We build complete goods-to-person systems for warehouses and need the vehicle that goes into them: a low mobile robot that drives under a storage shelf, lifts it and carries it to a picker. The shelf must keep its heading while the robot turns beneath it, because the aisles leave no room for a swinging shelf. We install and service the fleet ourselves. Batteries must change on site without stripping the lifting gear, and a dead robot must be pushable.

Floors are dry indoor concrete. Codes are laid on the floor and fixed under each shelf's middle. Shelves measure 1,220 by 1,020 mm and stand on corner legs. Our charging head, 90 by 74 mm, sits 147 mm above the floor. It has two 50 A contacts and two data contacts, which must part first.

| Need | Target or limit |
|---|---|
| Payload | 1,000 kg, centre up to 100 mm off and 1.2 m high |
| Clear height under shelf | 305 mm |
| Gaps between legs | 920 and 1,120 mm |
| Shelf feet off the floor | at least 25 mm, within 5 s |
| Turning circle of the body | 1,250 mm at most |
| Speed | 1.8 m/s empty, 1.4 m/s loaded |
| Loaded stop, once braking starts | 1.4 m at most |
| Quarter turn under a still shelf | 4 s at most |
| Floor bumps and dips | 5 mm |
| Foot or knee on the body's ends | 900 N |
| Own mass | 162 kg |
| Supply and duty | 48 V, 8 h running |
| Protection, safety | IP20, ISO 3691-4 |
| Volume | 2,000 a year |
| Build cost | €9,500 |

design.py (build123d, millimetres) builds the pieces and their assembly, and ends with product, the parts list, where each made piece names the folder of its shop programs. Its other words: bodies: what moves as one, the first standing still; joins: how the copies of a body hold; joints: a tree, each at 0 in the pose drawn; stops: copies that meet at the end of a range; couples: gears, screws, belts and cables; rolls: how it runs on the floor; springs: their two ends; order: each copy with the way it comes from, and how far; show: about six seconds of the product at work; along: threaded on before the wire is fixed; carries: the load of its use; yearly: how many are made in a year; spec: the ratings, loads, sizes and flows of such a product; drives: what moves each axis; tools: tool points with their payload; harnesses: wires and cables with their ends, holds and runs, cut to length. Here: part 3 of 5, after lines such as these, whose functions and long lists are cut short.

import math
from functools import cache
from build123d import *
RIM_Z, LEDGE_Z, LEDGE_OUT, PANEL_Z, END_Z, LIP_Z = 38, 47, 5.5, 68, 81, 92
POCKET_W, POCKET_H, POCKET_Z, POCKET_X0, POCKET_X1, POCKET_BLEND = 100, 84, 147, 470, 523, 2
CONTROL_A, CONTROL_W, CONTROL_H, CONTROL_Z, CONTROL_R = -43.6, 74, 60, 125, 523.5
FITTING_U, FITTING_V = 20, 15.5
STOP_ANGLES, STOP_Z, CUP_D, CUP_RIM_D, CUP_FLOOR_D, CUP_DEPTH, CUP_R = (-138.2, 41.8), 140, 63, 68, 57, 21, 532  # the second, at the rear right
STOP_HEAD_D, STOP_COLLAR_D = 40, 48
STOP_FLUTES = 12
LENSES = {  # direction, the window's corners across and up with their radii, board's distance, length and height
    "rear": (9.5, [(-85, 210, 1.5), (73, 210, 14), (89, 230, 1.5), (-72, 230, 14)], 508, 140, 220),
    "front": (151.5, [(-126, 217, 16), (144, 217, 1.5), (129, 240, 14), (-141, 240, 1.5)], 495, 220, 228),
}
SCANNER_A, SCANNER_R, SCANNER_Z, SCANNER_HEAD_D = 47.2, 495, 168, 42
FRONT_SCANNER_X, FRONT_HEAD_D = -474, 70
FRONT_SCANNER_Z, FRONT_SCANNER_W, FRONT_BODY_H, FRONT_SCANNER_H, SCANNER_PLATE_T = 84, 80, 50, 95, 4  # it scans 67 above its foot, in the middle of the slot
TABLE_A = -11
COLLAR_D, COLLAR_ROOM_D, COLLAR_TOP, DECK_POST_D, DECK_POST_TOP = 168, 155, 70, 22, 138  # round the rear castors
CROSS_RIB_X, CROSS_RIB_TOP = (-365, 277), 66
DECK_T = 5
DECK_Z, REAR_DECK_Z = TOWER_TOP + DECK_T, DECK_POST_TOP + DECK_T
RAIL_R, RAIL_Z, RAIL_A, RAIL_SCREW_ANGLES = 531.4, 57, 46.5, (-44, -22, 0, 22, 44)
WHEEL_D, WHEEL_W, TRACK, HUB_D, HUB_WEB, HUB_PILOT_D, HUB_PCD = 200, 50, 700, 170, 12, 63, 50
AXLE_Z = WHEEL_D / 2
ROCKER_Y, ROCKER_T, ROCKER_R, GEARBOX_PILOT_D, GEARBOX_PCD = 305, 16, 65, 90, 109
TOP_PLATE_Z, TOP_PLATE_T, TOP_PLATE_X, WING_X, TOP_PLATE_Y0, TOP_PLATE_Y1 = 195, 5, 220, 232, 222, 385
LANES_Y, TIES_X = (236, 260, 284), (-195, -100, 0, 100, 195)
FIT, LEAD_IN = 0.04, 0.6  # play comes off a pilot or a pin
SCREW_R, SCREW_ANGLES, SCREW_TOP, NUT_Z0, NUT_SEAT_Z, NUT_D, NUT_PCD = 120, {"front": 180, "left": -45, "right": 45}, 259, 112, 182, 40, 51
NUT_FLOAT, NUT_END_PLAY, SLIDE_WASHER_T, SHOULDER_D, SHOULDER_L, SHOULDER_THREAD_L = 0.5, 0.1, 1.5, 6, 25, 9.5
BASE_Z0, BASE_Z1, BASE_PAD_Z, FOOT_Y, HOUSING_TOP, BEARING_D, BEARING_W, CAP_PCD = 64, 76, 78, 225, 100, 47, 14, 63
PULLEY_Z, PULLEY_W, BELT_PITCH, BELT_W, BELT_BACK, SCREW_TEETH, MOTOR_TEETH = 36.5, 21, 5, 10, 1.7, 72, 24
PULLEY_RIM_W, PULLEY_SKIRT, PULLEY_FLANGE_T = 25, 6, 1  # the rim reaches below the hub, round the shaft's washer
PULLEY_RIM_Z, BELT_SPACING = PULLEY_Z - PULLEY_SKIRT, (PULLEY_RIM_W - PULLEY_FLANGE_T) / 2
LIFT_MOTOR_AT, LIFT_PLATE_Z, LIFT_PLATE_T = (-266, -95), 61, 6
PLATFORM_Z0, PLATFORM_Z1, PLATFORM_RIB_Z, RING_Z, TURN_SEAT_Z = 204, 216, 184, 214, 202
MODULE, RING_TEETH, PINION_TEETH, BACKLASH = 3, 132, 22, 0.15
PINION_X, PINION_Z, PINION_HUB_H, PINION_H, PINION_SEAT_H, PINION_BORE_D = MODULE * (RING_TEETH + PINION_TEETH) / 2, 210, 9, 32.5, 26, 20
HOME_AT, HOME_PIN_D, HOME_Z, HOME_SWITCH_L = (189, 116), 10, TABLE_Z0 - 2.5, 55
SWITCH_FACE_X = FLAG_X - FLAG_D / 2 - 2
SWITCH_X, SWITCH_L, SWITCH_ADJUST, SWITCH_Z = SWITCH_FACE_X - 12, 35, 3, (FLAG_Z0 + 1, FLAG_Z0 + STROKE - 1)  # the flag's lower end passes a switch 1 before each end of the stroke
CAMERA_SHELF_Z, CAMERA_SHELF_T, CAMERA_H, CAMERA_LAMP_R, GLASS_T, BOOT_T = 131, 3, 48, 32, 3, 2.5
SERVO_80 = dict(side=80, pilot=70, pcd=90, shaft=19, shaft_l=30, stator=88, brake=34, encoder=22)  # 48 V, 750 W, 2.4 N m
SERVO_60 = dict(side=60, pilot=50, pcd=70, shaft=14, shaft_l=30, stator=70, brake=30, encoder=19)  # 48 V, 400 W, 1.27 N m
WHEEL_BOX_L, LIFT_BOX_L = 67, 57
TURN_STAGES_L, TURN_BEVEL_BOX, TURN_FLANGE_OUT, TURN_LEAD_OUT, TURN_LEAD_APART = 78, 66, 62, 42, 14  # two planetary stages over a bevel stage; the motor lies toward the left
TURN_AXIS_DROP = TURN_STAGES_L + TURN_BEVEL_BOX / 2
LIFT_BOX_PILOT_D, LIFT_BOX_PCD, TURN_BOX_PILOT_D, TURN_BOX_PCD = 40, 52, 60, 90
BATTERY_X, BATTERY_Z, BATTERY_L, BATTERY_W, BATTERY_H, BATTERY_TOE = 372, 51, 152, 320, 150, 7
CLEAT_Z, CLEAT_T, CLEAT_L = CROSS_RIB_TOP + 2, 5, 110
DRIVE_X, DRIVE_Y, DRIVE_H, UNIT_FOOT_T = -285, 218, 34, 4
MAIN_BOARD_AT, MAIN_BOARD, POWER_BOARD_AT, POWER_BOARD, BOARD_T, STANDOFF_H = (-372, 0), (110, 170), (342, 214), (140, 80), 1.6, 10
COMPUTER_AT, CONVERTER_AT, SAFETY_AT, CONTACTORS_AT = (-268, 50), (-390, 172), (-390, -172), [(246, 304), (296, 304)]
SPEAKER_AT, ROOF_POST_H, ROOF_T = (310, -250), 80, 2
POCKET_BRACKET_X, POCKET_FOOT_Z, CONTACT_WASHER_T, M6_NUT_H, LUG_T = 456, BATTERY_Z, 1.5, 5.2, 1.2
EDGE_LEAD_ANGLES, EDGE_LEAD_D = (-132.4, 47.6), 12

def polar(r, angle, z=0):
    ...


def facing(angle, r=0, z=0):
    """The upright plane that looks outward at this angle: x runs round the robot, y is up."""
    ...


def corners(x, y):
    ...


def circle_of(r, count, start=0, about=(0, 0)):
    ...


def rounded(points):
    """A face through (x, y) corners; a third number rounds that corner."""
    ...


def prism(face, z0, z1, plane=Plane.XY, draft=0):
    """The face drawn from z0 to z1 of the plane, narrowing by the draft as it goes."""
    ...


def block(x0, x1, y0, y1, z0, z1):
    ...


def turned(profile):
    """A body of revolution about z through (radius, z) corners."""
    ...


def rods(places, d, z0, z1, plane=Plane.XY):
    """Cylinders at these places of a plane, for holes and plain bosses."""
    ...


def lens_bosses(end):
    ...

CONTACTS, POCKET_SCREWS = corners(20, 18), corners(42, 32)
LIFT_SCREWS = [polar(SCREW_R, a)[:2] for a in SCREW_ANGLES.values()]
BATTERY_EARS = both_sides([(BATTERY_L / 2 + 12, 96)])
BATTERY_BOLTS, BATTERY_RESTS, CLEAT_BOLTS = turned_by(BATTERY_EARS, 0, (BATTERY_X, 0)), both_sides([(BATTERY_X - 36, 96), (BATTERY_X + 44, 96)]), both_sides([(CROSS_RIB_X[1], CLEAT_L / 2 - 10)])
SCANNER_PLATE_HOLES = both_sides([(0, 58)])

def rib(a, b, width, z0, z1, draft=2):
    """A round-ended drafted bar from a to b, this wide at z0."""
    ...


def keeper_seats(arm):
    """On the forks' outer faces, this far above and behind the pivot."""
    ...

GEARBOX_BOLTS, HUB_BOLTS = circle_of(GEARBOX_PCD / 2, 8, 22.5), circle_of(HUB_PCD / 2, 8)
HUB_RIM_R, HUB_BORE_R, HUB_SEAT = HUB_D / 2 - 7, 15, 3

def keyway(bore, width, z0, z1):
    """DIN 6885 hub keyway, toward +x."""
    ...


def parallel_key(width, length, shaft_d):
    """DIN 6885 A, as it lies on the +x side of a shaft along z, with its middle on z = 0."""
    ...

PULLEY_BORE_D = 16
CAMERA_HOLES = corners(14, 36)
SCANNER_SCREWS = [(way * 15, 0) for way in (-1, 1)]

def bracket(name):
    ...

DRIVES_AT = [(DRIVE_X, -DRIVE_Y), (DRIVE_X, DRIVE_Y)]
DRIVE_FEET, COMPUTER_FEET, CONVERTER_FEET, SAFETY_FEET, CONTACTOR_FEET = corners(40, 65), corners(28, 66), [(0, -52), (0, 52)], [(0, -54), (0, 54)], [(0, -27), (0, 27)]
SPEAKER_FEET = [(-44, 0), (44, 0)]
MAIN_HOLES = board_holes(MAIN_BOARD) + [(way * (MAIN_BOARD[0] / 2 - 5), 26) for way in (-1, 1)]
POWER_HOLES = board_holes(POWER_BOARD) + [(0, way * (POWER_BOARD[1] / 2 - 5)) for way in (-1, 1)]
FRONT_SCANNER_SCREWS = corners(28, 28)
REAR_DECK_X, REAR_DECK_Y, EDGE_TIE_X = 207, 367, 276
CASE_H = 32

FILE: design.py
def make_scanner_plate():
    with BuildPart() as plate:
        with BuildSketch():
            add(rounded([(38, 38, 6), (12, 68, 6), (-12, 68, 6), (-38, 38, 6), (-38, -38, 6), (-12, -68, 6), (12, -68, 6), (38, -38, 6)]))
            with Locations(*SCANNER_PLATE_HOLES):
                Circle(3.3, mode=Mode.SUBTRACT)
            with Locations(*FRONT_SCANNER_SCREWS):
                Circle(2.75, mode=Mode.SUBTRACT)
        extrude(amount=SCANNER_PLATE_T)
    return plate.part


def make_battery_cleat():
    x0, x1 = CROSS_RIB_X[1] - 9, BATTERY_X - BATTERY_L / 2 - 1
    with BuildPart() as cleat:
        with BuildSketch():
            with Locations(((x0 + x1) / 2, 0)):
                RectangleRounded(x1 - x0, CLEAT_L, 4)
            with Locations(*CLEAT_BOLTS):
                Circle(3.3, mode=Mode.SUBTRACT)
        extrude(amount=CLEAT_T)
    return cleat.part


def make_control_case():
    return bracket("case")


# ======== Boards

LAMP_BOARD_LOW, LAMP_BOARD_HIGH = -22, 8
FUSE_HOLDERS = [(-35, 15.5), (-11, 15.5)]
BUS_1, SERVICE_BUS, PENDANT_BUS = ["24V_SAFE", "GND", "CAN1_H", "CAN1_L"], ["24V_RESCUE", "GND", "CAN2_H", "CAN2_L"], ["24V_OUT", "GND", "CAN2_H", "CAN2_L"]
COMPUTER_LINK = ["+24V", "GND", "LINK_A", "LINK_B"]  # on a five-way plug with one way empty: it can't be swapped with the drives' four-way plugs
MAIN_PLUGS = {  # middle, and the nets from pin 1 on
    "J1": ((-45, 66), ["24V_IN", "GND"]), "J2": ((-45, 44), ["+24V", "FRONT_LAMP"]), "J3": ((-46, -62), BUS_1), "J4": ((45, 66), BUS_1), "J5": ((45, 44), [*COMPUTER_LINK, None]),
    "J6": ((45, 11.5), ["+24V", "GND", "LIFT_DOWN", "+24V", "GND", "LIFT_UP"]), "J7": ((45, -11.5), ["+24V", "REAR_LAMP", "SPEAKER_P", "SPEAKER_N", "CAN2_H", "CAN2_L", "GND", "CAN2_H", "CAN2_L"]),
    "J8": ((45, -42), ["POWER", "GND", *SERVICE_BUS, *PENDANT_BUS]), "J9": ((45, -66.5), BUS_1),
}


def bare_board(outline, holes, pegs=()):
    with BuildPart() as board:
        extrude(rounded([(x, y, 2) for x, y in outline]), BOARD_T)
        add(rods(holes, 3.2, -1, 3) + rods(pegs, 2.4, -1, 3), mode=Mode.SUBTRACT)
    return board.part


def lamp_board_plan(end):
    half, z = LENSES[end][3] / 2, LENSES[end][4]
    return [(half, LAMP_BOARD_HIGH), (-half, LAMP_BOARD_HIGH), (-half, LAMP_BOARD_LOW), (half, LAMP_BOARD_LOW)], [(u, v - z) for u, v in lens_bosses(end)]


def lamp_plugs(end):
    return [(way * (LENSES[end][3] / 2 - 28), -12) for way in (-1, 1)]


def make_main_board():
    return bare_board(corners(MAIN_BOARD[0] / 2, MAIN_BOARD[1] / 2), MAIN_HOLES)


def make_power_board():
    return bare_board(corners(POWER_BOARD[0] / 2, POWER_BOARD[1] / 2), POWER_HOLES, FUSE_HOLDERS)


def make_front_lamp_board():
    return bare_board(*lamp_board_plan("front"))


def make_rear_lamp_board():
    return bare_board(*lamp_board_plan("rear"))


# ======== Bought units

def square(side, radius):
    return rounded([(x, y, radius) for x, y in corners(side / 2, side / 2)])


def polygon_of(across_flats, sides):
    return rounded(circle_of(across_flats / 2 / math.cos(math.pi / sides), sides, 180 / sides))


def motor_bolts(servo):
    return circle_of(servo["pcd"] / 2, 4, 45)


def servo_stator(servo):
    """The flange seats on z = 0 and the shaft points to +z."""
    side, length = servo["side"], servo["stator"]
    with BuildPart() as stator:
        add(prism(square(side, 6), -8, 0))
        add(prism(polygon_of(side - 2, 8), -length, -8))
        add(rods([(0, 0)], servo["pilot"] - FIT, 0, 3))
        add(rods(motor_bolts(servo), 5.5, -9, 1) + rods([(0, 0)], servo["shaft"] + 0.1, -length, 3), mode=Mode.SUBTRACT)
        add(rods([(0, 0)], side / 2 + 1, 11.9 - length, -13.9), mode=Mode.SUBTRACT)
    return stator.part


def servo_rotor(servo):
    r, drum, length = servo["shaft"] / 2, servo["side"] / 4, servo["stator"]
    with BuildPart() as rotor:
        add(turned([(0, 1 - length), (r, 1 - length), (r, 12 - length), (drum, 12 - length), (drum, -14), (r, -14), (r, servo["shaft_l"] - 1), (r - 1, servo["shaft_l"]), (0, servo["shaft_l"])]))
        add(Pos(0, 0, servo["shaft_l"] - 11) * parallel_key(5, 16, servo["shaft"]))
    return rotor.part


POWER_SOCKET, ENCODER_SOCKET = (14, 54), (-14, 52)


def servo_brake(servo):
    with BuildPart() as brake:
        add(prism(polygon_of(servo["side"] - 2, 8), -servo["brake"], 0))
        chamfer(brake.edges().group_by(Axis.Z)[-1], 0.8)
        if servo is SERVO_80:  # angled M17 socket for phases and brake
            add([block(4, 22, 30, POWER_SOCKET[1], -28, -8), *rods([POWER_SOCKET], 21, -30, -2)])
    return brake.part


def servo_encoder(servo):
    with BuildPart() as encoder:
        add(prism(polygon_of(servo["side"] - 4, 8), -servo["encoder"], 0))
        chamfer(encoder.edges().group_by(Axis.Z)[0], 3)
        if servo is SERVO_80:  # angled M12 socket
            add([block(-20, -8, 30, ENCODER_SOCKET[1], -17, -5), *rods([ENCODER_SOCKET], 15, -18, -1)])
    return encoder.part


TURN_LEADS = {"stator": (TURN_LEAD_APART / 2, 18 - SERVO_60["stator"]), "encoder": (-TURN_LEAD_APART / 2, -3)}  # above the axis, and along it


def with_outlet(piece, name):
    """The turn motor's leads leave by angled outlets that point at its gearbox."""
    up, z = TURN_LEADS[name]
    with BuildPart() as part:
        add(piece)
        add(block(26, TURN_LEAD_OUT + 5, -up - 4.5, -up + 4.5, z - 12, z))
    return part.part

def gearbox_housing(servo, length, body_d, front, holes, output_d):
    """The mounting face lies on z = 0, the motor's flange on z = -length."""
    with BuildPart() as housing:
        add(front)
        add(rods([(0, 0)], body_d, 1 - length, -1))
        add(prism(square(servo["side"], 6), -length, 12 - length))
        split = servo["shaft_l"] + 4 - length
        add(turned([(0, -length), (servo["pilot"] / 2, -length), (servo["pilot"] / 2, 4 - length), (15.05, 4 - length), (15.05, split), (output_d / 2 + 0.05, split), (output_d / 2 + 0.05, 60), (0, 60)]), mode=Mode.SUBTRACT)
        add(holes + rods(motor_bolts(servo), 5, -length, 11 - length), mode=Mode.SUBTRACT)
    return housing.part


def gearbox_input(servo):
    """The sun gear's hub, in the motor's coordinates."""
    with BuildPart() as hub:
        add(rods([(0, 0)], 30, 4.5, servo["shaft_l"] + 3.5) + rods([(0, 0)], 12, servo["shaft_l"] + 3, servo["shaft_l"] + 20))
        add([*rods([(0, 0)], servo["shaft"], 0, servo["shaft_l"] + 0.5), keyway(servo["shaft"], 5, 0, servo["shaft_l"])], mode=Mode.SUBTRACT)
    return hub.part


OUTPUT_FACE = TRACK / 2 - WHEEL_W / 2 + HUB_SEAT - ROCKER_Y


def make_wheel_gearbox():
    r = (GEARBOX_PILOT_D - FIT) / 2
    nose = turned([(0, -8), (61, -8), (61, 0), (r, 0), (r, 16), (r - 2, 18), (0, 18)])
    return gearbox_housing(SERVO_80, WHEEL_BOX_L, 79, nose, rods(GEARBOX_BOLTS, 6.6, -9, 1), HUB_PILOT_D)


def make_wheel_gearbox_output():
    r = (HUB_PILOT_D - FIT) / 2
    with BuildPart() as flange:
        add(turned([(0, 51 - WHEEL_BOX_L), (6.1, 51 - WHEEL_BOX_L), (6.1, 34.1 - WHEEL_BOX_L), (r, 34.1 - WHEEL_BOX_L), (r, OUTPUT_FACE - 0.8), (r - 0.8, OUTPUT_FACE), (0, OUTPUT_FACE)]))
        add(rods(HUB_BOLTS, 6, OUTPUT_FACE - 14, OUTPUT_FACE), mode=Mode.SUBTRACT)
    return flange.part


def make_lift_gearbox():
    nose = turned([(0, -14), (30, -14), (30, 0), (LIFT_BOX_PILOT_D / 2, 0), (LIFT_BOX_PILOT_D / 2, 3.5), (LIFT_BOX_PILOT_D / 2 - 0.5, 4), (0, 4)])
    return gearbox_housing(SERVO_60, LIFT_BOX_L, 58, nose, rods(circle_of(LIFT_BOX_PCD / 2, 4, 45), 5, -12, 1), 32)


TURN_FLANGE = Plane(origin=(0, -TURN_FLANGE_OUT, -TURN_AXIS_DROP), x_dir=(1, 0, 0), z_dir=(0, 1, 0))
TURN_STEM_D = 21


def make_turn_gearbox():
    """The mounting face lies on z = 0, the motor's flange on TURN_FLANGE."""
    r, stem = (TURN_BOX_PILOT_D - FIT) / 2, TURN_STEM_D / 2 + 0.05
    with BuildPart() as housing:
        add([prism(square(80, 8), -14, 0), turned([(0, -TURN_STAGES_L), (39, -TURN_STAGES_L), (39, -1), (r, -1), (r, 4.5), (r - 0.5, 5), (0, 5)])])
        add(prism(square(TURN_BEVEL_BOX, 5), -TURN_STAGES_L - TURN_BEVEL_BOX, -TURN_STAGES_L))
        add([prism(square(SERVO_60["side"], 6), 0, 12, TURN_FLANGE), *rods([(0, 0)], 58, 11, TURN_FLANGE_OUT - 25, TURN_FLANGE)])
        add(turned([(0, -TURN_AXIS_DROP - 10), (stem, -TURN_AXIS_DROP - 10), (stem, -43), (20.05, -43), (20.05, 6), (0, 6)]), mode=Mode.SUBTRACT)
        for places, d, depth in (([(0, 0)], SERVO_60["pilot"], 4), ([(0, 0)], 30.1, SERVO_60["shaft_l"] + 4), ([(0, 0)], 12.2, TURN_FLANGE_OUT), (motor_bolts(SERVO_60), 5, 11)):
            add(rods(places, d, 0, depth, TURN_FLANGE), mode=Mode.SUBTRACT)
        add(rods(circle_of(TURN_BOX_PCD / 2, 4, 45), 6, -15, 1), mode=Mode.SUBTRACT)
    return housing.part


def output_shaft(inside, shoulder, d, reach, key):
    """A gearbox's planet carrier, whose profile is inside, with its keyed shaft, tapped M8."""
    r, end = (d - 0.02) / 2, shoulder + reach - 0.5
    with BuildPart() as shaft:
        add(turned([*inside, (inside[-1][0], 3), (r + 3, 3), (r + 3, shoulder), (r, shoulder), (r, end - 0.5), (r - 0.5, end), (4, end), (4, end - 18), (0, end - 18)]))
        add(Pos(0, 0, shoulder + reach / 2) * parallel_key(*key, d), mode=Mode.SUBTRACT)
    return shaft.part


def make_lift_gearbox_output():
    back = SERVO_60["shaft_l"] + 4.1 - LIFT_BOX_L
    return output_shaft([(0, back + 17), (6.1, back + 17), (6.1, back), (16, back)], LIFT_PLATE_Z + LIFT_PLATE_T - PULLEY_Z - PULLEY_W, PULLEY_BORE_D, PULLEY_W, (5, 16))


def make_turn_gearbox_output():
    end, stem = -TURN_AXIS_DROP - 9, TURN_STEM_D / 2
    return output_shaft([(0, end), (stem, end), (stem, -42.9), (20, -42.9)], PINION_Z - TURN_SEAT_Z, PINION_BORE_D, PINION_SEAT_H, (6, 20))


def cased_unit(size, feet, sockets=(), fins=0):
    """A box on a foot plate with M4 holes; sockets are (x, y, length in x, length in y) on its top."""
    x, y, height = size[0] / 2, size[1] / 2, size[2]
    with BuildPart() as unit:
        add(prism(rounded([(a, b, 3) for a, b in corners(x, max(p[1] for p in feet) + 5)]), 0, UNIT_FOOT_T))
        add(prism(rounded([(a, b, 3) for a, b in corners(x - 0.5, y)]), UNIT_FOOT_T, height))
        for k in range(fins):
            add([block(way * x - 4, way * x + 4, -y - 1, y + 1, 6 + 5 * k, 9 + 5 * k) for way in (-1, 1)], mode=Mode.SUBTRACT)
        for a, b, along_x, along_y in sockets:
            add(block(a - along_x / 2, a + along_x / 2, b - along_y / 2, b + along_y / 2, height, height + SOCKET_H))
        add(rods(feet, 4.5, -1, 4), mode=Mode.SUBTRACT)
    return unit.part


SOCKET_H, COMPUTER_H, CONVERTER_H, SAFETY_H = 4, 42, 30, 42
DRIVE_SOCKETS = {"dc": (-34, 0, 16, 12), "can": (-34, 36, 8, 12), "motor a": (-4, 36, 16, 22), "encoder a": (28, 36, 9, 25), "motor b": (-4, -36, 16, 22), "encoder b": (28, -36, 9, 25), "home": (28, 0, 8, 12),
                 "safe": (-34, 18, 12, 8)}
COMPUTER_SOCKETS = {"up": (22, 14, 16, 16), "down": (22, 36, 16, 16), "link": (-24, 0, 8, 14)}
CONVERTER_SOCKETS = {"in": (0, 32, 12, 16), "out": (0, -32, 12, 16)}
SAFETY_SOCKETS = {"front": (-22, 0, 10, 22), "rear": (0, -4, 10, 40), "link": (-10, 38, 18, 12), "left": (25, -6, 9, 12), "right": (25, 26, 9, 12), "reset": (25, -36, 9, 6)}


def make_servo_drive():
    return cased_unit((100, 118, DRIVE_H), DRIVE_FEET, DRIVE_SOCKETS.values(), 3)


def make_computer():
    return cased_unit((76, 120, COMPUTER_H), COMPUTER_FEET, COMPUTER_SOCKETS.values(), 6)


def make_aerial():
    return turned([(0, 0), (4.5, 0), (4.5, 14), (3.5, 52, 2), (0, 52)])


def make_converter():
    return cased_unit((64, 92, CONVERTER_H), CONVERTER_FEET, CONVERTER_SOCKETS.values(), 4)


def make_safety_controller():
    return cased_unit((72, 96, SAFETY_H), SAFETY_FEET, SAFETY_SOCKETS.values())


CONTACTOR_H, CONTACTOR_STUD_X = 48, 10


def make_contactor():
    with BuildPart() as contactor:
        add(rib(*CONTACTOR_FEET, 14, 0, UNIT_FOOT_T, 0))
        add(turned([(0, 0), (20, 0), (20, CONTACTOR_H, 2), (0, CONTACTOR_H)]))
        add(block(-1, 1, -17, 17, CONTACTOR_H, CONTACTOR_H + 10))
        add(rods([(-CONTACTOR_STUD_X, 0), (CONTACTOR_STUD_X, 0)], 5, CONTACTOR_H, CONTACTOR_H + 9))
        add(rods(CONTACTOR_FEET, 4.5, -1, 4), mode=Mode.SUBTRACT)
    return contactor.part


def make_speaker():
    with BuildPart() as speaker:
        add(rib(*SPEAKER_FEET, 14, 0, UNIT_FOOT_T, 0))
        add(turned([(0, 0), (35, 0), (35, 28, 2), (31, 28), (10, 20), (0, 23)]))
        add(rods(SPEAKER_FEET, 4.5, -1, 4), mode=Mode.SUBTRACT)
    return speaker.part


BATTERY_SOCKETS = {"load": (-16, 22, 50, 90, 22), "charge": (-12, 22, -19, 19, 22), "can": (38, 54, -70, -54, 18)}  # SB50, SB50, M12
BATTERY_SWITCH = (25, 110)  # M8 socket on the left face: along it, and up


def make_battery():
    x, y = BATTERY_L / 2, BATTERY_W / 2
    with BuildPart() as battery:
        add(prism(rounded([(a, b, 6) for a, b in corners(x, y)]), 0, BATTERY_H))
        chamfer(battery.edges().group_by(Axis.Z)[-1], 2)
        add([rib((x - 12, b), (a, b), 22, 0, 4, 0) for a, b in BATTERY_EARS])
        toe = CLEAT_Z - BATTERY_Z - 0.3
        add(prism(rounded([(1 - x, 0), (1 - x, toe), (2 - x - BATTERY_TOE, toe), (-x - BATTERY_TOE, toe - 1.5), (-x - BATTERY_TOE, 0)]), -CLEAT_L / 2, CLEAT_L / 2, Plane.XZ))
        add(rods(BATTERY_EARS, 9, -1, 5), mode=Mode.SUBTRACT)
        # Folding handle
        add(prism(rounded([(a + 10, b - 75, 14) for a, b in corners(22, 52)]) - rounded([(a + 10, b - 75, 8) for a, b in corners(15, 45)]), BATTERY_H, BATTERY_H + 7))
        add([block(*socket[:4], BATTERY_H, BATTERY_H + socket[4]) for socket in BATTERY_SOCKETS.values()])
        add(rods([BATTERY_SWITCH], 12, y - 1, y + 6, Plane.XZ))
    return battery.part


def make_scanner_body():
    with BuildPart() as body:
        add(turned([(0, 0), (26, 0), (26, 42, 3), (0, 42)]))
        add(rods([(0, 18)], 9, -32, -20, Plane.XZ))
        add(rods(SCANNER_SCREWS, 3, 0, 7), mode=Mode.SUBTRACT)
    return body.part


def make_scanner_head():
    return turned([(0, 42), (SCANNER_HEAD_D / 2, 42), (SCANNER_HEAD_D / 2 - 1, 69, 2), (0, 69)])


FRONT_SCANNER_GLAND = (14, 42)  # on the left face: along it, and up


def make_safety_scanner():
    with BuildPart() as body:
        extrude(square(FRONT_SCANNER_W, 8), FRONT_BODY_H)
        chamfer(body.edges().group_by(Axis.Z)[-1], 2)
        add(rods([FRONT_SCANNER_GLAND], 10, FRONT_SCANNER_W / 2 - 1, FRONT_SCANNER_W / 2 + 6, Plane.XZ))
        add(rods(FRONT_SCANNER_SCREWS, 5, 0, 10), mode=Mode.SUBTRACT)
    return body.part


def make_safety_scanner_head():
    return turned([(0, FRONT_BODY_H), (FRONT_HEAD_D / 2, FRONT_BODY_H), (FRONT_HEAD_D / 2 - 1, FRONT_SCANNER_H, 4), (0, FRONT_SCANNER_H)])


CAMERA_SCREWS = CAMERA_HOLES[::2]


def make_camera():
    """A code reader with its ring lamp, looking along +z."""
    with BuildPart() as camera:
        add(prism(rounded([(x, y, 4) for x, y in corners(21, 42)]), 0, UNIT_FOOT_T))
        add(prism(square(41, 4), UNIT_FOOT_T, 34))
        add(turned([(0, 34), (13, 34), (13, 38), (CAMERA_LAMP_R, 38), (CAMERA_LAMP_R, CAMERA_H), (30, CAMERA_H), (16, 44), (11, 44), (11, CAMERA_H), (8, CAMERA_H), (7, 46), (0, 47)]))
        add(rods(CAMERA_HOLES, 4.5, -1, 4), mode=Mode.SUBTRACT)
    return camera.part


def proximity_switch(length):
    """M12 x 1 barrel; its sensing face is z = 0."""
    return turned([(0, -length), (4, -length), (6, 3 - length), (6, -4), (5.2, -4), (5.2, 0), (0, 0)])


def hex_nut(thread, across_flats, height):
    with BuildPart() as nut:
        extrude(polygon_of(across_flats, 6), height)
        add(rods([(0, 0)], thread, 0, height), mode=Mode.SUBTRACT)
    return nut.part


def make_stop_body():
    with BuildPart() as body:  # for a 22.3 panel hole, IEC 60947-5-1
        add(turned([(0, -30), (10.5, -30), (10.5, -13), (11, -13), (11, 0), (STOP_COLLAR_D / 2, 0), (STOP_COLLAR_D / 2, 1.5), (15, 1.5), (15, 8), (8.05, 8), (8.05, -5), (0, -5)]))
    return body.part


def make_stop_head():
    r = STOP_HEAD_D / 2
    with BuildPart() as head:
        add(turned([(0, -1), (8, -1), (8, 12), (14, 12), (r, 18), (r, 29, 1.5), (0, 31)]))
        add(rods(circle_of(r + 2.2, STOP_FLUTES, 15), 6, 14, 32), mode=Mode.SUBTRACT)
    return head.part


def make_button_body():
    return turned([(0, -24), (8.5, -24), (8.5, -14), (9.5, -14), (9.5, 0), (11, 0), (11, 1), (10, 2), (8.05, 2), (8.05, -6), (0, -6)])


def make_button_cap():
    return turned([(0, -4), (8, -4), (8, 2.2, 0.5), (0, 2.2)])


def panel_socket(flanged):
    with BuildPart() as socket:
        add(turned([(0, -12), (7, -12), (7, 0), (9, 0), (9, 1.6), (8, 2.6), (6, 2.6), (6, -6), (0, -6)]))
        if flanged:
            add(prism(square(25, 3), 0, 0.8))
            with Locations([(x, y, 0.8) for x, y in corners(9.5, 9.5)]):
                add(turned([(0, 0), (2.4, 0), (2.2, 1.3, 0.9), (0, 1.3)]))
            add(rods([(0, 0)], 12, -1, 3), mode=Mode.SUBTRACT)
    return socket.part


def make_socket_insert():
    with BuildPart() as insert:
        add(rods([(0, 0)], 12, -6, 1.6))
        add(rods(circle_of(3, 4, 45), 1.2, -3, 2), mode=Mode.SUBTRACT)
    return insert.part


def standoff(thread, across_flats, height, stud):
    with BuildPart() as post:
        extrude(polygon_of(across_flats, 6), height)
        add(rods([(0, 0)], thread, -stud, 0))
        add(rods([(0, 0)], thread, height - 2.2 * thread, height), mode=Mode.SUBTRACT)
    return post.part


def make_tie_mount():
    """The cable runs along x."""
    with BuildPart() as mount:
        extrude(square(19, 2), 1.5)
        add(block(-5, 5, -3, 3, 1.5, 5))
        add(block(-2.8, 2.8, -4, 4, 1.5, 3.5), mode=Mode.SUBTRACT)
    return mount.part


PITCH = {3: 0.5, 4: 0.7, 5: 0.8, 6: 1, 8: 1.25, 10: 1.5}
CAP_HEADS = {3: (5.5, 2.5), 4: (7, 3), 5: (8.5, 4), 6: (10, 5), 8: (13, 6), 10: (16, 8)}
BUTTON_HEADS = {3: (5.7, 2), 4: (7.6, 2.5), 5: (9.5, 3), 6: (10.5, 4), 8: (14, 5), 10: (17.5, 6)}


def socket_screw(d, length, head, key):
    top = head[-1][1]
    with BuildPart() as screw:
        add(turned([(0, -length), (d / 2 - 0.4, -length), (d / 2, 0.4 - length), (d / 2, 0), *head, (0, top)]))
        add(prism(polygon_of(key, 6), 0.45 * top, top), mode=Mode.SUBTRACT)
    return screw.part


@cache
def cap_screw(d, length):
    """ISO 4762"""
    r = CAP_HEADS[d][0] / 2
    return socket_screw(d, length, [(r, 0), (r, 0.9 * d), (r - 0.1 * d, d)], CAP_HEADS[d][1])


@cache
def button_screw(d, length):
    """ISO 7380"""
    r = BUTTON_HEADS[d][0] / 2
    return socket_screw(d, length, [(r, 0), (r, 0.1 * d), (0.82 * r, 0.4 * d, 0.6 * d), (0.42 * r, 0.55 * d)], BUTTON_HEADS[d][1])


def make_shoulder_screw():
    """Shoulder 6, thread M5, head 10 x 4.5. The shoulder's end seats on z = 0."""
    r, top = (SHOULDER_D - FIT) / 2, SHOULDER_L + 4.5
    with BuildPart() as screw:
        add(turned([(0, -SHOULDER_THREAD_L), (2.1, -SHOULDER_THREAD_L), (2.5, 0.4 - SHOULDER_THREAD_L), (2.5, 0), (r, 0), (r, SHOULDER_L), (5, SHOULDER_L), (5, top - 0.5), (4.5, top), (0, top)]))
        add(prism(polygon_of(3, 6), top - 2.5, top), mode=Mode.SUBTRACT)
    return screw.part


@cache
def tapping_screw(length):
    """2.9 pan head"""
    with BuildPart() as screw:
        add(turned([(0, -length), (0.3, -length), (1.45, 2.3 - length), (1.45, 0), (2.75, 0), (2.75, 2.4, 1.2), (0, 2.4)]))
        add([block(-1.4, 1.4, -0.35, 0.35, 1, 3), block(-0.35, 0.35, -1.4, 1.4, 1, 3)], mode=Mode.SUBTRACT)
    return screw.part


# ======== Wiring
# Rails
#   48 V, 40 A: battery > power board F1 (60 A). One pole of the power button wakes the battery; the other asks the main board to switch it off over CAN.
#   Charging, 50 A: contacts > the battery's own switched charge port, which is dead until the charger answers on CAN through the pilot contacts.
#   48 V, 2 x 20 A: F1 > contactors 1 and 2 in series > F2, F3 (30 A) > the two servo drives. Contactor 1 closes first and charges the drives through F5 (2 A) and a PTC of 56 ohm,
#     which contactor 2 then bridges. As far as F5 that branch is as heavy as the main path.
#   24 V, 6.3 A: F4 > converter > main board, which splits it:
#     24V_SAFE, 3.1 A on a 5 A fuse: the four brakes 1.8 A, scanners 0.5 A, the drives' logic 0.4 A, safety controller and contactor coils 0.4 A.
#     +24V, 1.4 A on a 3 A fuse: computer, lamps, switches, and the pendant socket behind a PTC.
#   Rescue, 24 V, 3.5 A: a pack at the service socket feeds both through a 5 A fuse and a diode; while reset is held the wheel brakes open, and a dead robot can be pushed.
#   5 V, 1 A and 3.3 V, 0.3 A: made on the main board.
# Drivers and inputs
#   Left wheel motor, brake, encoder: left drive, "Left wheel" harnesses. Lift motor, brake, encoder: left drive, their own leads.
#   Right wheel motor, brake, encoder: right drive, "Right wheel" harnesses. Turn motor, brake, encoder, home switch: right drive, "Turntable".
#   Stop buttons, edges, scanners, the contactors' coils and mirror contacts: safety controller, "Safety front" and "Safety rear". Reset button: safety controller, "Controls".
#   The front scanner is the safety device for travel: it has two OSSD outputs, and a safe bus on which the controller picks its field by wheel speed.
#   The corner scanners are not safety rated, and go to plain inputs: they slow the robot, and the table goes down only while their near fields are clear.
#   Reversing and spinning are held to 0.3 m/s at the rim by the controller's speed monitor, and guarded by the contact edges.
#   A stop is SS1: the motors brake first; then the controller takes STO and the brakes' supply from the drives ("drive safety" leads), and drops both contactors.
#   Lift switches, lamps, speaker, power button, battery CAN: main board. Cameras: computer, Ethernet with PoE.

UP, DOWN, AHEAD, ASTERN, LEFT, RIGHT = (0, 0, 1), (0, 0, -1), (-1, 0, 0), (1, 0, 0), (0, -1, 0), (0, 1, 0)
BATTERY_TOP, TURN_AXIS_Z = BATTERY_Z + BATTERY_H, TURN_SEAT_Z - TURN_AXIS_DROP


def stuck(copy, place, angle, face=UP):
    return copy, Plane(origin=place, x_dir=polar(1, angle), z_dir=face)


TIE_MOUNTS = {  # what it is stuck to, place, direction of the cable
    "supply right": stuck("Control case-1", (-350, 50, DECK_Z + CASE_H), 90), "supply left": stuck("Control case-1", (-350, -50, DECK_Z + CASE_H), 90),
    "safety left": stuck("Control case-1", (-390, -40, DECK_Z + CASE_H), 90), "safety right": stuck("Control case-1", (-390, 40, DECK_Z + CASE_H), 90),
    "drive safety": stuck("Control case-1", (-370, 0, DECK_Z + CASE_H), 90), "switches": stuck("Front deck-1", (-254, -34, DECK_Z), 0),
    "controls": stuck("Speaker deck-1", (292, -312, REAR_DECK_Z), -20), "rear": stuck("Battery-1", (422, -146, BATTERY_TOP), 20), "battery": stuck("Battery-1", (431, BATTERY_W / 2, BATTERY_TOP - 12), 0, RIGHT),
    "controls on drive": stuck("Servo drive-1", (-319, -258, DECK_Z + DRIVE_H), -40), "rear on drive": stuck("Servo drive-1", (-286, -220, DECK_Z + DRIVE_H), -25),
    "front edge": stuck("Front deck-1", (-394, -258, DECK_Z), 100), "left scanner": stuck("Front deck-1", (-350, -292, DECK_Z), -10),
    "turn": stuck("Turn gearbox-1", (PINION_X + TURN_BEVEL_BOX / 2, 15, TURN_AXIS_Z), 90, ASTERN), "camera": stuck("Lift base-1", (-141, 78, HOUSING_TOP - 2), 16),
}
COLOURS = {"+24V": "red", "24V_IN": "red", "24V_SAFE": "red", "24V_OUT": "red", "24V_RESCUE": "red", "GND": "black", "U": "red", "V": "white", "W": "black", "_H": "yellow", "_L": "green"}
PHASES, BRAKE, ENCODER, SENSOR = ["U", "V", "W"], ["BRAKE_P", "BRAKE_N"], ["ENC_5V", "ENC_0V", "DATA_P", "DATA_N", "CLOCK_P", "CLOCK_N"], ["+24V", "GND"]
CORE_COLOURS = ["brown", "blue", "black", "white", "grey", "pink"]
M8_SENSOR_PINS = (1, 3, 4)  # IEC 60947-5-2: brown plus, blue 0 V, black output


def end_on(copy, by, place, out, **more):
    return {"on": copy, "by": by, "at": list(place), "out": list(out), **more}


def top_socket(copy, middle, height, socket, by, **more):
    x, y, along_x, along_y = socket
    return end_on(copy, by, (middle[0] + x, middle[1] + y, DECK_Z + height + SOCKET_H), UP, row=ASTERN if along_x > along_y else RIGHT, **more)


def drive_socket(k, name, **more):
    by = {"dc": "XT60", "can": "Micro-Fit 2x2", "motor": "Mega-Fit 2x3", "encoder": "pluggable 3.81 6", "home": "JST XH 3", "safe": "Micro-Fit 2x3"}[name.split()[0]]
    return top_socket(f"Servo drive-{k}", DRIVES_AT[k - 1], DRIVE_H, DRIVE_SOCKETS[name], by, keyed=f"label {k} {name}", **more)


def computer_socket(name, by, **more):
    return top_socket("Computer-1", COMPUTER_AT, COMPUTER_H, COMPUTER_SOCKETS[name], by, **more)


def converter_socket(name):
    return top_socket("Converter-1", CONVERTER_AT, CONVERTER_H, CONVERTER_SOCKETS[name], "pluggable 5.08 2", keyed=f"coding pin {name}")


def safety_socket(name, pins):
    return top_socket("Safety controller-1", SAFETY_AT, SAFETY_H, SAFETY_SOCKETS[name], f"Micro-Fit 2x{pins // 2}", keyed=f"label {name}")


def on_board(ref, board="Main board-1"):
    return {"board": board, "ref": ref, "keyed": f"label {ref}"}


def wires(nets, a, b, size="AWG24", amps=0.2, first=1, first_there=1):
    """One wire a net, between pins that count on from first and first_there."""
    return [[net, f"{a}.{first + k}", f"{b}.{first_there + k}", f"{size} {COLOURS.get(net, COLOURS.get(net[-2:], 'blue'))}", amps] for k, net in enumerate(nets)]


def cable(kind, d, nets, a, b, first=1, pins_there=range(1, 7)):
    return {"kind": f"{len(nets)}x{kind}", "d": d, "from": a, "to": b, "cores": [[net, str(first + k), str(pins_there[k]), CORE_COLOURS[k], 0.15] for k, net in enumerate(nets)]}


def encoder_cable(a, b):
    return cable("0.14 screened robot cable", 5, ENCODER, a, b)


def lane(side, k, bundle, name="t"):
    """The ties along one lane of a top plate, counted from the front."""
    return {f"{name}{n}": {"tie": f"Top plate-{1 + (side > 0)}", "at": [x, side * LANES_Y[k], TOP_PLATE_Z + TOP_PLATE_T + bundle / 2], "along": ASTERN} for n, x in enumerate(TIES_X, 1)}


def along_lane(name="t"):
    return [f"{name}1", *(item for n, (a, b) in enumerate(zip(TIES_X, TIES_X[1:]), 2) for item in (b - a + 1, f"{name}{n}"))]


def tie_mount(name):
    return f"Tie mount-{list(TIE_MOUNTS).index(name) + 1}"


def tied(name, bundle):
    seat = TIE_MOUNTS[name][1]
    return {"tie": tie_mount(name), "at": list(seat.offset(5 + bundle / 2).origin), "along": list(seat.x_dir)}


def covered(cover, *via):
    return {"via": list(via), "cover": cover}


def harness(name, after, ends, runs, **more):
    return {"name": name, "after": after, "ends": ends, "runs": runs, **more}


def lead(name, after, a, b, nets, way, size="AWG24", amps=0.2, **more):
    """Twisted wires from one plug to another."""
    return harness(name, after, {"a": a, "b": b}, [covered("twisted", "a", *way, "b")], wires=wires(nets, "a", "b", size, amps), **more)


def wheel_harnesses(k, side, way, axis, lanes, lengths):
    brake = ROCKER_Y - WHEEL_BOX_L - SERVO_80["stator"]
    (power_x, power_z), (encoder_x, encoder_z) = POWER_SOCKET, ENCODER_SOCKET
    power_y, encoder_y = (way * LANES_Y[n] for n in lanes)
    power = end_on(f"Wheel motor brake-{k}", "M17 6", (-way * power_x, way * (brake - 2), AXLE_Z + power_z), (0, way, 0), amps=20)
    encoder = end_on(f"Wheel motor encoder-{k}", "M12 8", (-way * encoder_x, way * (brake - SERVO_80["brake"] - 1), AXLE_Z + encoder_z), (0, way, 0))
    return [harness(f"{side} wheel motor", UNITS_IN, {"drive": drive_socket(k, f"motor {axis}"), "motor": power},
                    [covered("braid", "drive", lengths[0], [-268, power_y, 196], [-228, power_y, 187], "t", lengths[1], [-60, power_y, 168], "motor")],
                    holds={"t": {"tie": f"Top plate-{k}", "at": [TIES_X[0], power_y, TOP_PLATE_Z - 5.5], "along": ASTERN}},
                    wires=wires(PHASES, "drive", "motor", "AWG14 silicone", 19) + wires(BRAKE, "drive", "motor", "AWG16 silicone", 0.5, 4, 4)),
            harness(f"{side} wheel encoder", UNITS_IN, {"drive": drive_socket(k, f"encoder {axis}", exit=ASTERN), "motor": encoder}, [["drive", lengths[2], "t", lengths[3], "motor"]],
                    holds={"t": {"tie": f"Top plate-{k}", "at": [TIES_X[1], encoder_y, TOP_PLATE_Z - 2.6], "along": ASTERN}}, cables=[encoder_cable("drive", "motor")])]


def scanner_lead(k, way):
    x, y, z = polar(SCANNER_R, way * SCANNER_A, SCANNER_Z)
    return end_on(f"Scanner-{k}", "lead", (x, y - 32 * way, z + 18), (0, -way, 0))


def front_scanner_lead():
    along, up = FRONT_SCANNER_GLAND
    return end_on("Safety scanner-1", "lead", (FRONT_SCANNER_X + along, -FRONT_SCANNER_W / 2 - 6, FRONT_SCANNER_Z + up), LEFT)


def scanner_cable(k, output, end, first):
    return cable("0.25 paired cable", 4.6, [*SENSOR, f"{output}_1", f"{output}_2", f"FIELD{k}_A", f"FIELD{k}_B"], "plug", end, first)


def drive_safety_lead(k, side, way, **more):
    nets = [f"BRAKES{k}_24V", "GND", f"STO{k}_1", f"STO{k}_2", f"SPEED{k}_A", f"SPEED{k}_B"]
    return lead(f"{side.capitalize()} drive safety", BATTERY_IN, safety_socket(side, 6), drive_socket(k, "safe"), nets, way, "AWG24", 0.9, **more)


def turn_lead(name, back=0):
    up, along = TURN_LEADS[name]
    return end_on(f"Turn motor {name}-1", "lead", (PINION_X + TURN_LEAD_OUT, along - back - TURN_FLANGE_OUT, TURN_AXIS_Z + up), RIGHT)


def stop_plug(k):
    return end_on(f"Stop button-{k}", "Micro-Fit 2x2", polar(CUP_R - CUP_DEPTH - 30, STOP_ANGLES[k - 1], STOP_Z), polar(-1, STOP_ANGLES[k - 1]), row=UP)


def stop_wires(k, first):
    return wires([f"ESTOP{k}_{contact}" for contact in (11, 12, 21, 22)], "plug", "stop", first=first)


def edge_plug(k, way=-1, **more):
    """One half of the inline pair that lies inside the rim."""
    angle = EDGE_LEAD_ANGLES[k - 1]
    return end_on("Chassis-1", "JST SM 2", polar(RAIL_R - 44, angle, LEDGE_Z + 3), polar(way, angle), row=polar(1, angle + 90), **more)


def edge_lead(k, end):
    angle = EDGE_LEAD_ANGLES[k - 1]
    ends = {"edge": end_on(f"Safety edge-{k}", "lead", polar(RAIL_R + 0.2, angle, RAIL_Z), polar(-1, angle)), "plug": edge_plug(k, 1, mates=f"Safety {end}.edge")}
    return harness(f"Edge {end}", f"Safety edge-{k}", ends, [["plug", 34, "edge"]], cables=[edge_cable(k, 1)])


def edge_cable(k, first):
    return cable("0.25 cable", 3.5, [f"EDGE{k}_A", f"EDGE{k}_B"], "plug", "edge", first)


def contactor_stud(k, way, out, lugs_under=0):
    x, y = CONTACTORS_AT[k - 1]
    return end_on(f"Contactor-{k}", "ring M5", (x + way * CONTACTOR_STUD_X, y, REAR_DECK_Z + CONTACTOR_H + lugs_under * LUG_T), out, row=UP)


def contact_stud(k, out):
    y, z = CONTACTS[k - 1]
    return end_on(f"Charging contact-{k}" if k < 3 else f"Pilot contact-{k - 2}", "ring M6", (POCKET_X0 - CONTACT_WASHER_T - M6_NUT_H, y, POCKET_Z + z), out, row=AHEAD, after=f"Contact nut-{k}")


def fitting_tags(copy, u, v, depth):
    return end_on(copy, "solder", facing(CONTROL_A, CONTROL_R - depth, CONTROL_Z).from_local_coords((u * FITTING_U, v * FITTING_V, 0)), polar(-1, CONTROL_A), row=UP, pitch=2.5)


def battery_socket(name, by, out, **more):
    x0, x1, y0, y1, height = BATTERY_SOCKETS[name]
    return end_on("Battery-1", by, (BATTERY_X + (x0 + x1 + out[0] * (x1 - x0)) / 2, (y0 + y1 + out[1] * (y1 - y0)) / 2, BATTERY_TOP + height / 2), out, **more)


def camera_cable(k, name, z, way, **more):
    ends = {"camera": end_on(f"Camera-{k}", "RJ45", (-20.5, 0, z), AHEAD, row=RIGHT), "computer": computer_socket(name, "RJ45", exit=ASTERN, keyed=f"label {name}")}
    return harness(f"Camera {name}", UNITS_IN, ends, [["camera", *way, "computer"]], cables=[{"kind": "Cat6", "d": 4.5, "from": "camera", "to": "computer", "amps": 0.1}], **more)


UNITS_IN, BATTERY_IN, COVERS_ON = "Unit screw-1", "Pocket bracket screw-1", "Waist band right-1"
HEAVY = "8 mm2 silicone"
HARNESSES = [
    harness("Battery", BATTERY_IN, {"pack": battery_socket("load", "SB50", RIGHT, row=ASTERN, keyed="blue housing"), "board": on_board("J1", "Power board-1")},
            [["pack", 105, [386, 166, 208], "t", 115, [472, 194, 174], "board"]], holds={"t": tied("battery", 11)},
            wires=[["BAT", "pack.1", "board.2", f"{HEAVY} red", 40], ["GND", "pack.2", "board.1", f"{HEAVY} black", 40]]),
    harness("Charge", BATTERY_IN, {"pack": battery_socket("charge", "SB50", ASTERN, row=RIGHT, keyed="grey housing"), "plus": contact_stud(2, UP), "minus": contact_stud(1, UP)},
            [["pack", 63, "plus"], ["pack", 63, "minus"]], wires=[["CHARGE_P", "pack.1", "plus.1", "AWG8 silicone red", 50], ["CHARGE_N", "pack.2", "minus.1", "AWG8 silicone black", 50]]),
    harness("Contactors", BATTERY_IN, {"board": on_board("J2", "Power board-1"), "in": contactor_stud(1, -1, LEFT), "out": contactor_stud(2, 1, LEFT)},
            [["board", 110, [230, 222, 166], [234, 258, 186], "in"], ["board", 145, [234, 232, 166], [258, 262, 182], [294, 270, 188], "out"]],
            wires=[["+48V", "board.1", "in.1", f"{HEAVY} red", 40], ["DRIVES", "board.2", "out.1", f"{HEAVY} orange", 40]]),
    harness("Contactor link", BATTERY_IN, {"a": contactor_stud(1, 1, RIGHT), "b": contactor_stud(2, -1, RIGHT)}, [["a", 62, [271, 336, 195], "b"]], wires=[["LINK", "a.1", "b.1", f"{HEAVY} orange", 40]]),
    harness("Precharge", BATTERY_IN, {"stud": contactor_stud(2, -1, LEFT, 1), "board": {**on_board("J6", "Power board-1"), "by": "ring M5", "out": polar(1, 105), "row": UP}},
            [["stud", 160, [300, 252, 204], [345, 262, 190], [368, 270, 172], "board"]],
            wires=[["LINK", "stud.1", "board.1", f"{HEAVY} orange", 1]]),
    harness("Supply", BATTERY_IN, {**{ref: on_board(ref, "Power board-1") for ref in ("J3", "J4", "J5")}, "left": drive_socket(1, "dc"), "right": drive_socket(2, "dc"), "converter": converter_socket("in")},
            [["J3", 145, [282, 262, 210], "t5"], ["J4", 180, [298, 266, 220], "t5"], covered("twisted", "J5", 170, [280, 215, 205], "t5"), covered("braid", *along_lane()),
             ["t1", 170, [-295, 232, 218], "right"], covered("twisted", "t1", 250, [-280, 262, 222], [-370, 225, 205], "converter"),
             ["t1", 345, [-290, 245, 228], [-350, 170, 205], "c1", 101, "c2", 220, [-348, -140, 200], [-330, -205, 212], "left"]],
            holds={**lane(1, 1, 13), "c1": tied("supply right", 8), "c2": tied("supply left", 8)},
            wires=[["DRIVE_L", "J3.2", "left.2", "AWG12 silicone red", 20], ["GND", "J3.1", "left.1", "AWG12 silicone black", 20],
                   ["DRIVE_R", "J4.2", "right.2", "AWG12 silicone red", 20], ["GND", "J4.1", "right.1", "AWG12 silicone black", 20], *wires(["CONVERTER", "GND"], "J5", "converter", "AWG18", 3.5)]),
    *wheel_harnesses(1, "Left", -1, "b", (2, 1), (125, 262, 160, 162)),
    *wheel_harnesses(2, "Right", 1, "a", (1, 2), (110, 232, 165, 202)),
    harness("Lift motor", UNITS_IN, {"drive": drive_socket(1, "motor a"), "motor": end_on("Lift motor stator-1", "lead", (LIFT_MOTOR_AT[0] - 29, LIFT_MOTOR_AT[1], 184), AHEAD)},
            [covered("sleeve", "drive", 135, [-298, -165, 202], [-318, -115, 190], "motor")], wires=wires(PHASES, "drive", "motor", "AWG16 silicone", 10) + wires(BRAKE, "drive", "motor", "AWG16 silicone", 0.4, 4, 4)),
    harness("Lift encoder", UNITS_IN, {"drive": drive_socket(1, "encoder a"), "motor": end_on("Lift motor encoder-1", "lead", (LIFT_MOTOR_AT[0], LIFT_MOTOR_AT[1] - 28, 231), LEFT)},
            [["drive", 95, "motor"]], cables=[encoder_cable("drive", "motor")]),
    harness("Turntable", UNITS_IN, {"power": drive_socket(2, "motor b"), "feedback": drive_socket(2, "encoder b"), "home": drive_socket(2, "home"),
                                    "motor": turn_lead("stator"), "encoder": turn_lead("encoder", SERVO_60["stator"] + SERVO_60["brake"]),
                                    "switch": end_on("Home switch-1", "M8 3", (*HOME_AT, HOME_Z - HOME_SWITCH_L), DOWN)},
            [covered("sleeve", "power", 135, [-268, 205, 208], "t1"), ["feedback", 115, [-246, 212, 208], "t1"], ["home", 90, "t1"], along_lane(),
             covered("sleeve", "t5", 310, [250, 205, 195], [266, 120, 110], "m"), covered("sleeve", "m", 129.5, "motor"), ["m", 180.5, "encoder"], ["t5", 236, [236, 205, 195], [220, 145, 121], "switch"]],
            holds={**lane(1, 0, 11), "m": tied("turn", 10)}, wires=wires(PHASES, "power", "motor", "AWG16 silicone", 10) + wires(BRAKE, "power", "motor", "AWG16 silicone", 0.4, 4, 4),
            cables=[encoder_cable("feedback", "encoder"), cable("0.25 robot cable", 3.5, [*SENSOR, "HOME"], "home", "switch", pins_there=M8_SENSOR_PINS)]),
    harness("Lift switches", BATTERY_IN, {"board": on_board("J6"), **{name: end_on(f"Proximity switch-{k}", "lead", (SWITCH_FACE_X - SWITCH_L, 0, SWITCH_Z[k - 1]), AHEAD) for k, name in ((1, "down"), (2, "up"))}},
            [["board", 140, [-320, -8, 172], [-305, -32, 148], "t", 75, "down"], ["t", 85, [-222, -24, 152], "up"]], holds={"t": tied("switches", 6)},
            cables=[cable("0.25 cable", 3.5, [*SENSOR, "LIFT_DOWN"], "board", "down"), cable("0.25 cable", 3.5, [*SENSOR, "LIFT_UP"], "board", "up", 4)]),
    camera_cable(1, "up", CAMERA_SHELF_Z + 18, [235, [-80, 35, 151], [-130, 68, 161]]),
    camera_cable(2, "down", CAMERA_SHELF_Z - 21, [150, [-80, 40, 110], [-110, 82, 107], "t", 135, [-195, 80, 145]], holds={"t": tied("camera", 4.5)}),

    lead("24 V", BATTERY_IN, on_board("J1"), converter_socket("out"), MAIN_PLUGS["J1"][1], [120, [-408, 105, 190]], "AWG18", 4.5),
    lead("Computer", BATTERY_IN, on_board("J5"), computer_socket("link", "Micro-Fit 2x2"), COMPUTER_LINK, [90, [-312, 47, 194]], "AWG22", 1),
    lead("Safety link", BATTERY_IN, on_board("J3"), safety_socket("link", 4), BUS_1, [125, [-408, -100, 202]], "AWG20", 2.7),
    lead("Left drive bus", BATTERY_IN, on_board("J9"), drive_socket(1, "can"), BUS_1, [155, [-332, -100, 178], [-326, -165, 188]], "AWG22"),
    lead("Right drive bus", BATTERY_IN, on_board("J4"), drive_socket(2, "can"), BUS_1, [230, [-332, 110, 178], [-338, 230, 188]], "AWG22"),
    drive_safety_lead(1, "left", [95, [-345, -190, 205]]),
    drive_safety_lead(2, "right", [175, [-368, -110, 200], "t", 305, [-366, 110, 190], [-345, 235, 205]], holds={"t": tied("drive safety", 5)}),
    harness("Controls", BATTERY_IN, {"board": on_board("J8"), "safety": safety_socket("reset", 2), "reset": fitting_tags("Button-1", -1, 1, 24), "power": fitting_tags("Button-2", 1, 1, 24),
                                    "service": fitting_tags("Service socket-1", -1, -1, 12), "pendant": fitting_tags("Pendant socket-1", 1, -1, 12),
                                    "pack": end_on("Battery-1", "M8 4", (BATTERY_X + BATTERY_SWITCH[0], -BATTERY_W / 2 - 6, BATTERY_Z + BATTERY_SWITCH[1]), LEFT)},
            [covered("braid", "board", 280, [-336, -90, 200], [-348, -215, 190], "d", 155, [-290, -272, 200], [-250, -262, 208], "t1"), covered("braid", *along_lane()), covered("braid", "t5", 150, [240, -280, 172], "t"),
             *(covered("twisted", "t", length, end) for end, length in (("reset", 82), ("power", 92), ("service", 106))), covered("twisted", "t", 116, [340, -326, 148], [370, -328, 130], "pendant"),
             covered("twisted", "power", 160, [368, -314, 152], [386, -290, 158], [394, -240, 160], "pack"), covered("twisted", "safety", 90, "d")],
            holds={**lane(-1, 1, 7), "d": tied("controls on drive", 7), "t": tied("controls", 7)},
            wires=wires(["RESET_TEST", "RESET"], "safety", "reset") + wires(["POWER", "GND"], "board", "power") + wires(SERVICE_BUS[:2], "board", "service", "AWG20", 3.5, 3)
            + wires(SERVICE_BUS[2:], "board", "service", first=5, first_there=3) + wires(PENDANT_BUS, "board", "pendant", first=7) + wires(["WAKE", "WAKE_RETURN"], "power", "pack", first=3)),
    harness("Rear", COVERS_ON, {"board": on_board("J7"), "lamp": on_board("J1", "Rear lamp board-1"), "speaker": end_on("Speaker-1", "lead", (SPEAKER_AT[0], SPEAKER_AT[1] + 35, REAR_DECK_Z + 14), RIGHT),
                                "pack": battery_socket("can", "M12 5", LEFT), "high": contact_stud(3, LEFT), "low": contact_stud(4, DOWN)},
            [covered("twisted", "board", 290, [-318, -55, 205], [-306, -150, 222], [-303, -205, 180], "d", 115, [-255, -234, 190], "t1"), covered("braid", *along_lane()), covered("twisted", "t5", 165, [240, -232, 204], [290, -198, 178], "speaker"),
             covered("twisted", "t5", 295, [370, -195, 216], "pack"), covered("twisted", "t5", 255, [350, -180, 210], "t", 110, "lamp"),
             ["t", 180, [458, -125, 192], [463, -85, 135], "high"], ["t", 265, [457, -128, 188], [463, -80, 104], [463, 0, 100], "low"]],
            holds={**lane(-1, 0, 6), "d": tied("rear on drive", 5), "t": tied("rear", 3.5)},
            wires=wires(["+24V", "REAR_LAMP"], "board", "lamp") + wires(["SPEAKER_P", "SPEAKER_N"], "board", "speaker", first=3) + wires(["CAN2_H", "CAN2_L"], "board", "pack", first=5, first_there=4)
            + wires(["GND"], "board", "pack", first=7, first_there=3) + wires(["CAN2_H"], "board", "high", first=8) + wires(["CAN2_L"], "board", "low", first=9)),
    lead("Rear lamp link", "Lamp screw-8", on_board("J2", "Rear lamp board-1"), on_board("J1", "Rear lamp board-2"), ["+24V", "REAR_LAMP"], [100, [485, 0, 208]]),
    lead("Front lamps", BATTERY_IN, {**on_board("J2"), "after": "Board screw-1"}, on_board("J1", "Front lamp board-2"), MAIN_PLUGS["J2"][1], [340, [-420, 90, 185], [-405, 220, 190], [-370, 285, 212]]),
    lead("Front lamp link", "Lamp screw-4", on_board("J2", "Front lamp board-2"), on_board("J1", "Front lamp board-1"), MAIN_PLUGS["J2"][1], [185, [-462, 135, 214], "t", 185, [-462, -135, 214]],
         holds={"t": {"by": "tape", "on": "Front shell-1", "at": [-523.5, 0, 214], "along": RIGHT}}),
    edge_lead(1, "front"), edge_lead(2, "rear"),
    harness("Safety front", COVERS_ON, {"plug": safety_socket("front", 12), "scanner": front_scanner_lead(), "stop": stop_plug(1), "edge": edge_plug(1)},
            [["plug", 240, [-412, -140, 212], [-412, -112, 165], [-432, -111, 129], [-458, -88, 127], "scanner"], covered("sleeve", "plug", 232, [-398, -225, 200], [-350, -280, 165], "stop"),
             ["plug", 150, [-412, -215, 200], [-402, -240, 150], "t", 205, [-388, -305, 115], [-350, -335, 85], [-300, -340, 72], "edge"]], holds={"t": tied("front edge", 3.5)},
            wires=stop_wires(1, 7), cables=[scanner_cable(1, "OSSD", "scanner", 1), edge_cable(1, 11)]),
    harness("Safety rear", COVERS_ON, {"plug": safety_socket("rear", 24), "left": scanner_lead(1, -1), "right": scanner_lead(2, 1), "stop": stop_plug(2), "edge": edge_plug(2),
                                       **{f"coil{k}": end_on(f"Contactor-{k}", "lead", (x, y + 20, REAR_DECK_Z + 18), RIGHT) for k, (x, y) in enumerate(CONTACTORS_AT, 1)}},
            [["plug", 190, [-372, -222, 205], [-376, -268, 145], "d", 184, [-300, -292, 150], [-245, -286, 204], *along_lane("l"), 180, [305, -282, 192], "left"],
             covered("braid", "plug", 175, [-374, -130, 210], "c1", 81, "c2", 400, [-376, 160, 210], [-300, 282, 222], "t1"), covered("braid", *along_lane()), ["t5", 185, [305, 280, 200], "right"],
             covered("sleeve", "t5", 235, [300, 286, 214], [328, 286, 170], "stop"), ["t5", 175, [222, 318, 200], [224, 360, 168], [246, 372, 146], "e", 150, [312, 366, 115], [296, 345, 80], [302, 340, 54], "edge"],
             covered("twisted", "t5", 125, [226, 320, 192], [236, 342, 165], "coil1"), covered("twisted", "t5", 165, [236, 326, 198], [275, 347, 162], "coil2")],
            holds={**lane(1, 2, 10), **lane(-1, 2, 4.8, "l"), "d": tied("left scanner", 4.6), "c1": tied("safety left", 10), "c2": tied("safety right", 10),
                   "e": {"tie": "Power deck-1", "at": [EDGE_TIE_X, REAR_DECK_Y + 2, DECK_POST_TOP + DECK_T / 2], "along": ASTERN}},
            wires=stop_wires(2, 13) + wires(["K1_P", "K1_N", "MIRROR_TEST"], "plug", "coil1", first=19) + wires(["K2_P", "K2_N", "MIRROR"], "plug", "coil2", first=22)
            + wires(["MIRROR_LINK"], "coil1", "coil2", first=4, first_there=4),
            cables=[scanner_cable(2, "LEFT_ZONE", "left", 1), scanner_cable(3, "RIGHT_ZONE", "right", 7), edge_cable(2, 17)]),
]


# ======== Places

def upright(places, z, turn=0):
    return [Location((x, y, z), turn) for x, y in places]


def inverted(places, z):
    return [Location((x, y, z), (180, 0, 0)) for x, y in places]


def on_axle(y):
    """Left, then right; z points outward and y up."""
    return [facing(a, y, AXLE_Z).location for a in (-90, 90)]


def each(frames, places):
    return [frame * place for frame in frames for place in places]


def on_control_plate(u, v):
    return facing(CONTROL_A, CONTROL_R, CONTROL_Z).location * Pos(u * FITTING_U, v * FITTING_V)


FLIP = Rot(180, 0, 0)
TABLE = Rot(0, 0, TABLE_A)
PINION_TURN = Rot(0, 0, 180 / PINION_TEETH - TABLE_A * RING_TEETH / PINION_TEETH)
ROCKERS, WHEELS, WHEEL_MOTORS = on_axle(ROCKER_Y), on_axle(TRACK / 2 - WHEEL_W / 2), on_axle(ROCKER_Y - WHEEL_BOX_L)
KEEPERS = [seat.location for seat in keeper_seats(0)]
LIFT_PLATE = Pos(*LIFT_MOTOR_AT, LIFT_PLATE_Z)
LIFT_BOX = LIFT_PLATE * Pos(0, 0, LIFT_PLATE_T) * FLIP
TURN_BOX = Pos(PINION_X, 0, TURN_SEAT_Z)
LIFT_MOTOR, TURN_MOTOR = LIFT_BOX * Pos(0, 0, -LIFT_BOX_L), TURN_BOX * TURN_FLANGE.location
PULLEYS = [*LIFT_SCREWS, LIFT_MOTOR_AT]
BELTS = [Pos(0, 0, PULLEY_RIM_Z + (PULLEY_FLANGE_T - BELT_W) / 2 + k * BELT_SPACING) for k in (0.5, 1.5)]
BALL_NUTS = [Location((x, y, 0), angle) for (x, y), angle in zip(LIFT_SCREWS, SCREW_ANGLES.values())]
BEARINGS = [Pos(x, y, HOUSING_TOP - k * BEARING_W) for x, y in LIFT_SCREWS for k in (2, 1)]
CAMERAS = [Pos(0, 0, CAMERA_SHELF_Z), Pos(0, 0, CAMERA_SHELF_Z - CAMERA_SHELF_T) * FLIP]
SWITCHES = [Location((SWITCH_FACE_X, 0, z), (0, 90, 0)) for z in SWITCH_Z]
SWITCH_NUTS = [*(Location((x, 0, z), (0, 90, 0)) for z in SWITCH_Z for x in (SWITCH_X - 6, SWITCH_X)), *(Pos(*HOME_AT, z) for z in (PLATFORM_Z0 - 4, PLATFORM_Z1))]
SCANNER_BRACKETS, FRONT_SCANNER = [Pos(polar(SCANNER_R, side * SCANNER_A, SCANNER_Z)) for side in (-1, 1)], Pos(FRONT_SCANNER_X, 0, FRONT_SCANNER_Z)
SCANNERS = [place * Rot(0, 0, turn) for place, turn in zip(SCANNER_BRACKETS, (0, 180))]
CUPS = [facing(a, CUP_R, STOP_Z).location for a in STOP_ANGLES]
STOPS = each(CUPS, [Pos(0, 0, -CUP_DEPTH)])
BUTTONS, SOCKETS = [on_control_plate(u, 1) for u in (-1, 1)], [on_control_plate(u, -1) for u in (-1, 1)]
POCKET = facing(0, POCKET_X0, POCKET_Z).location
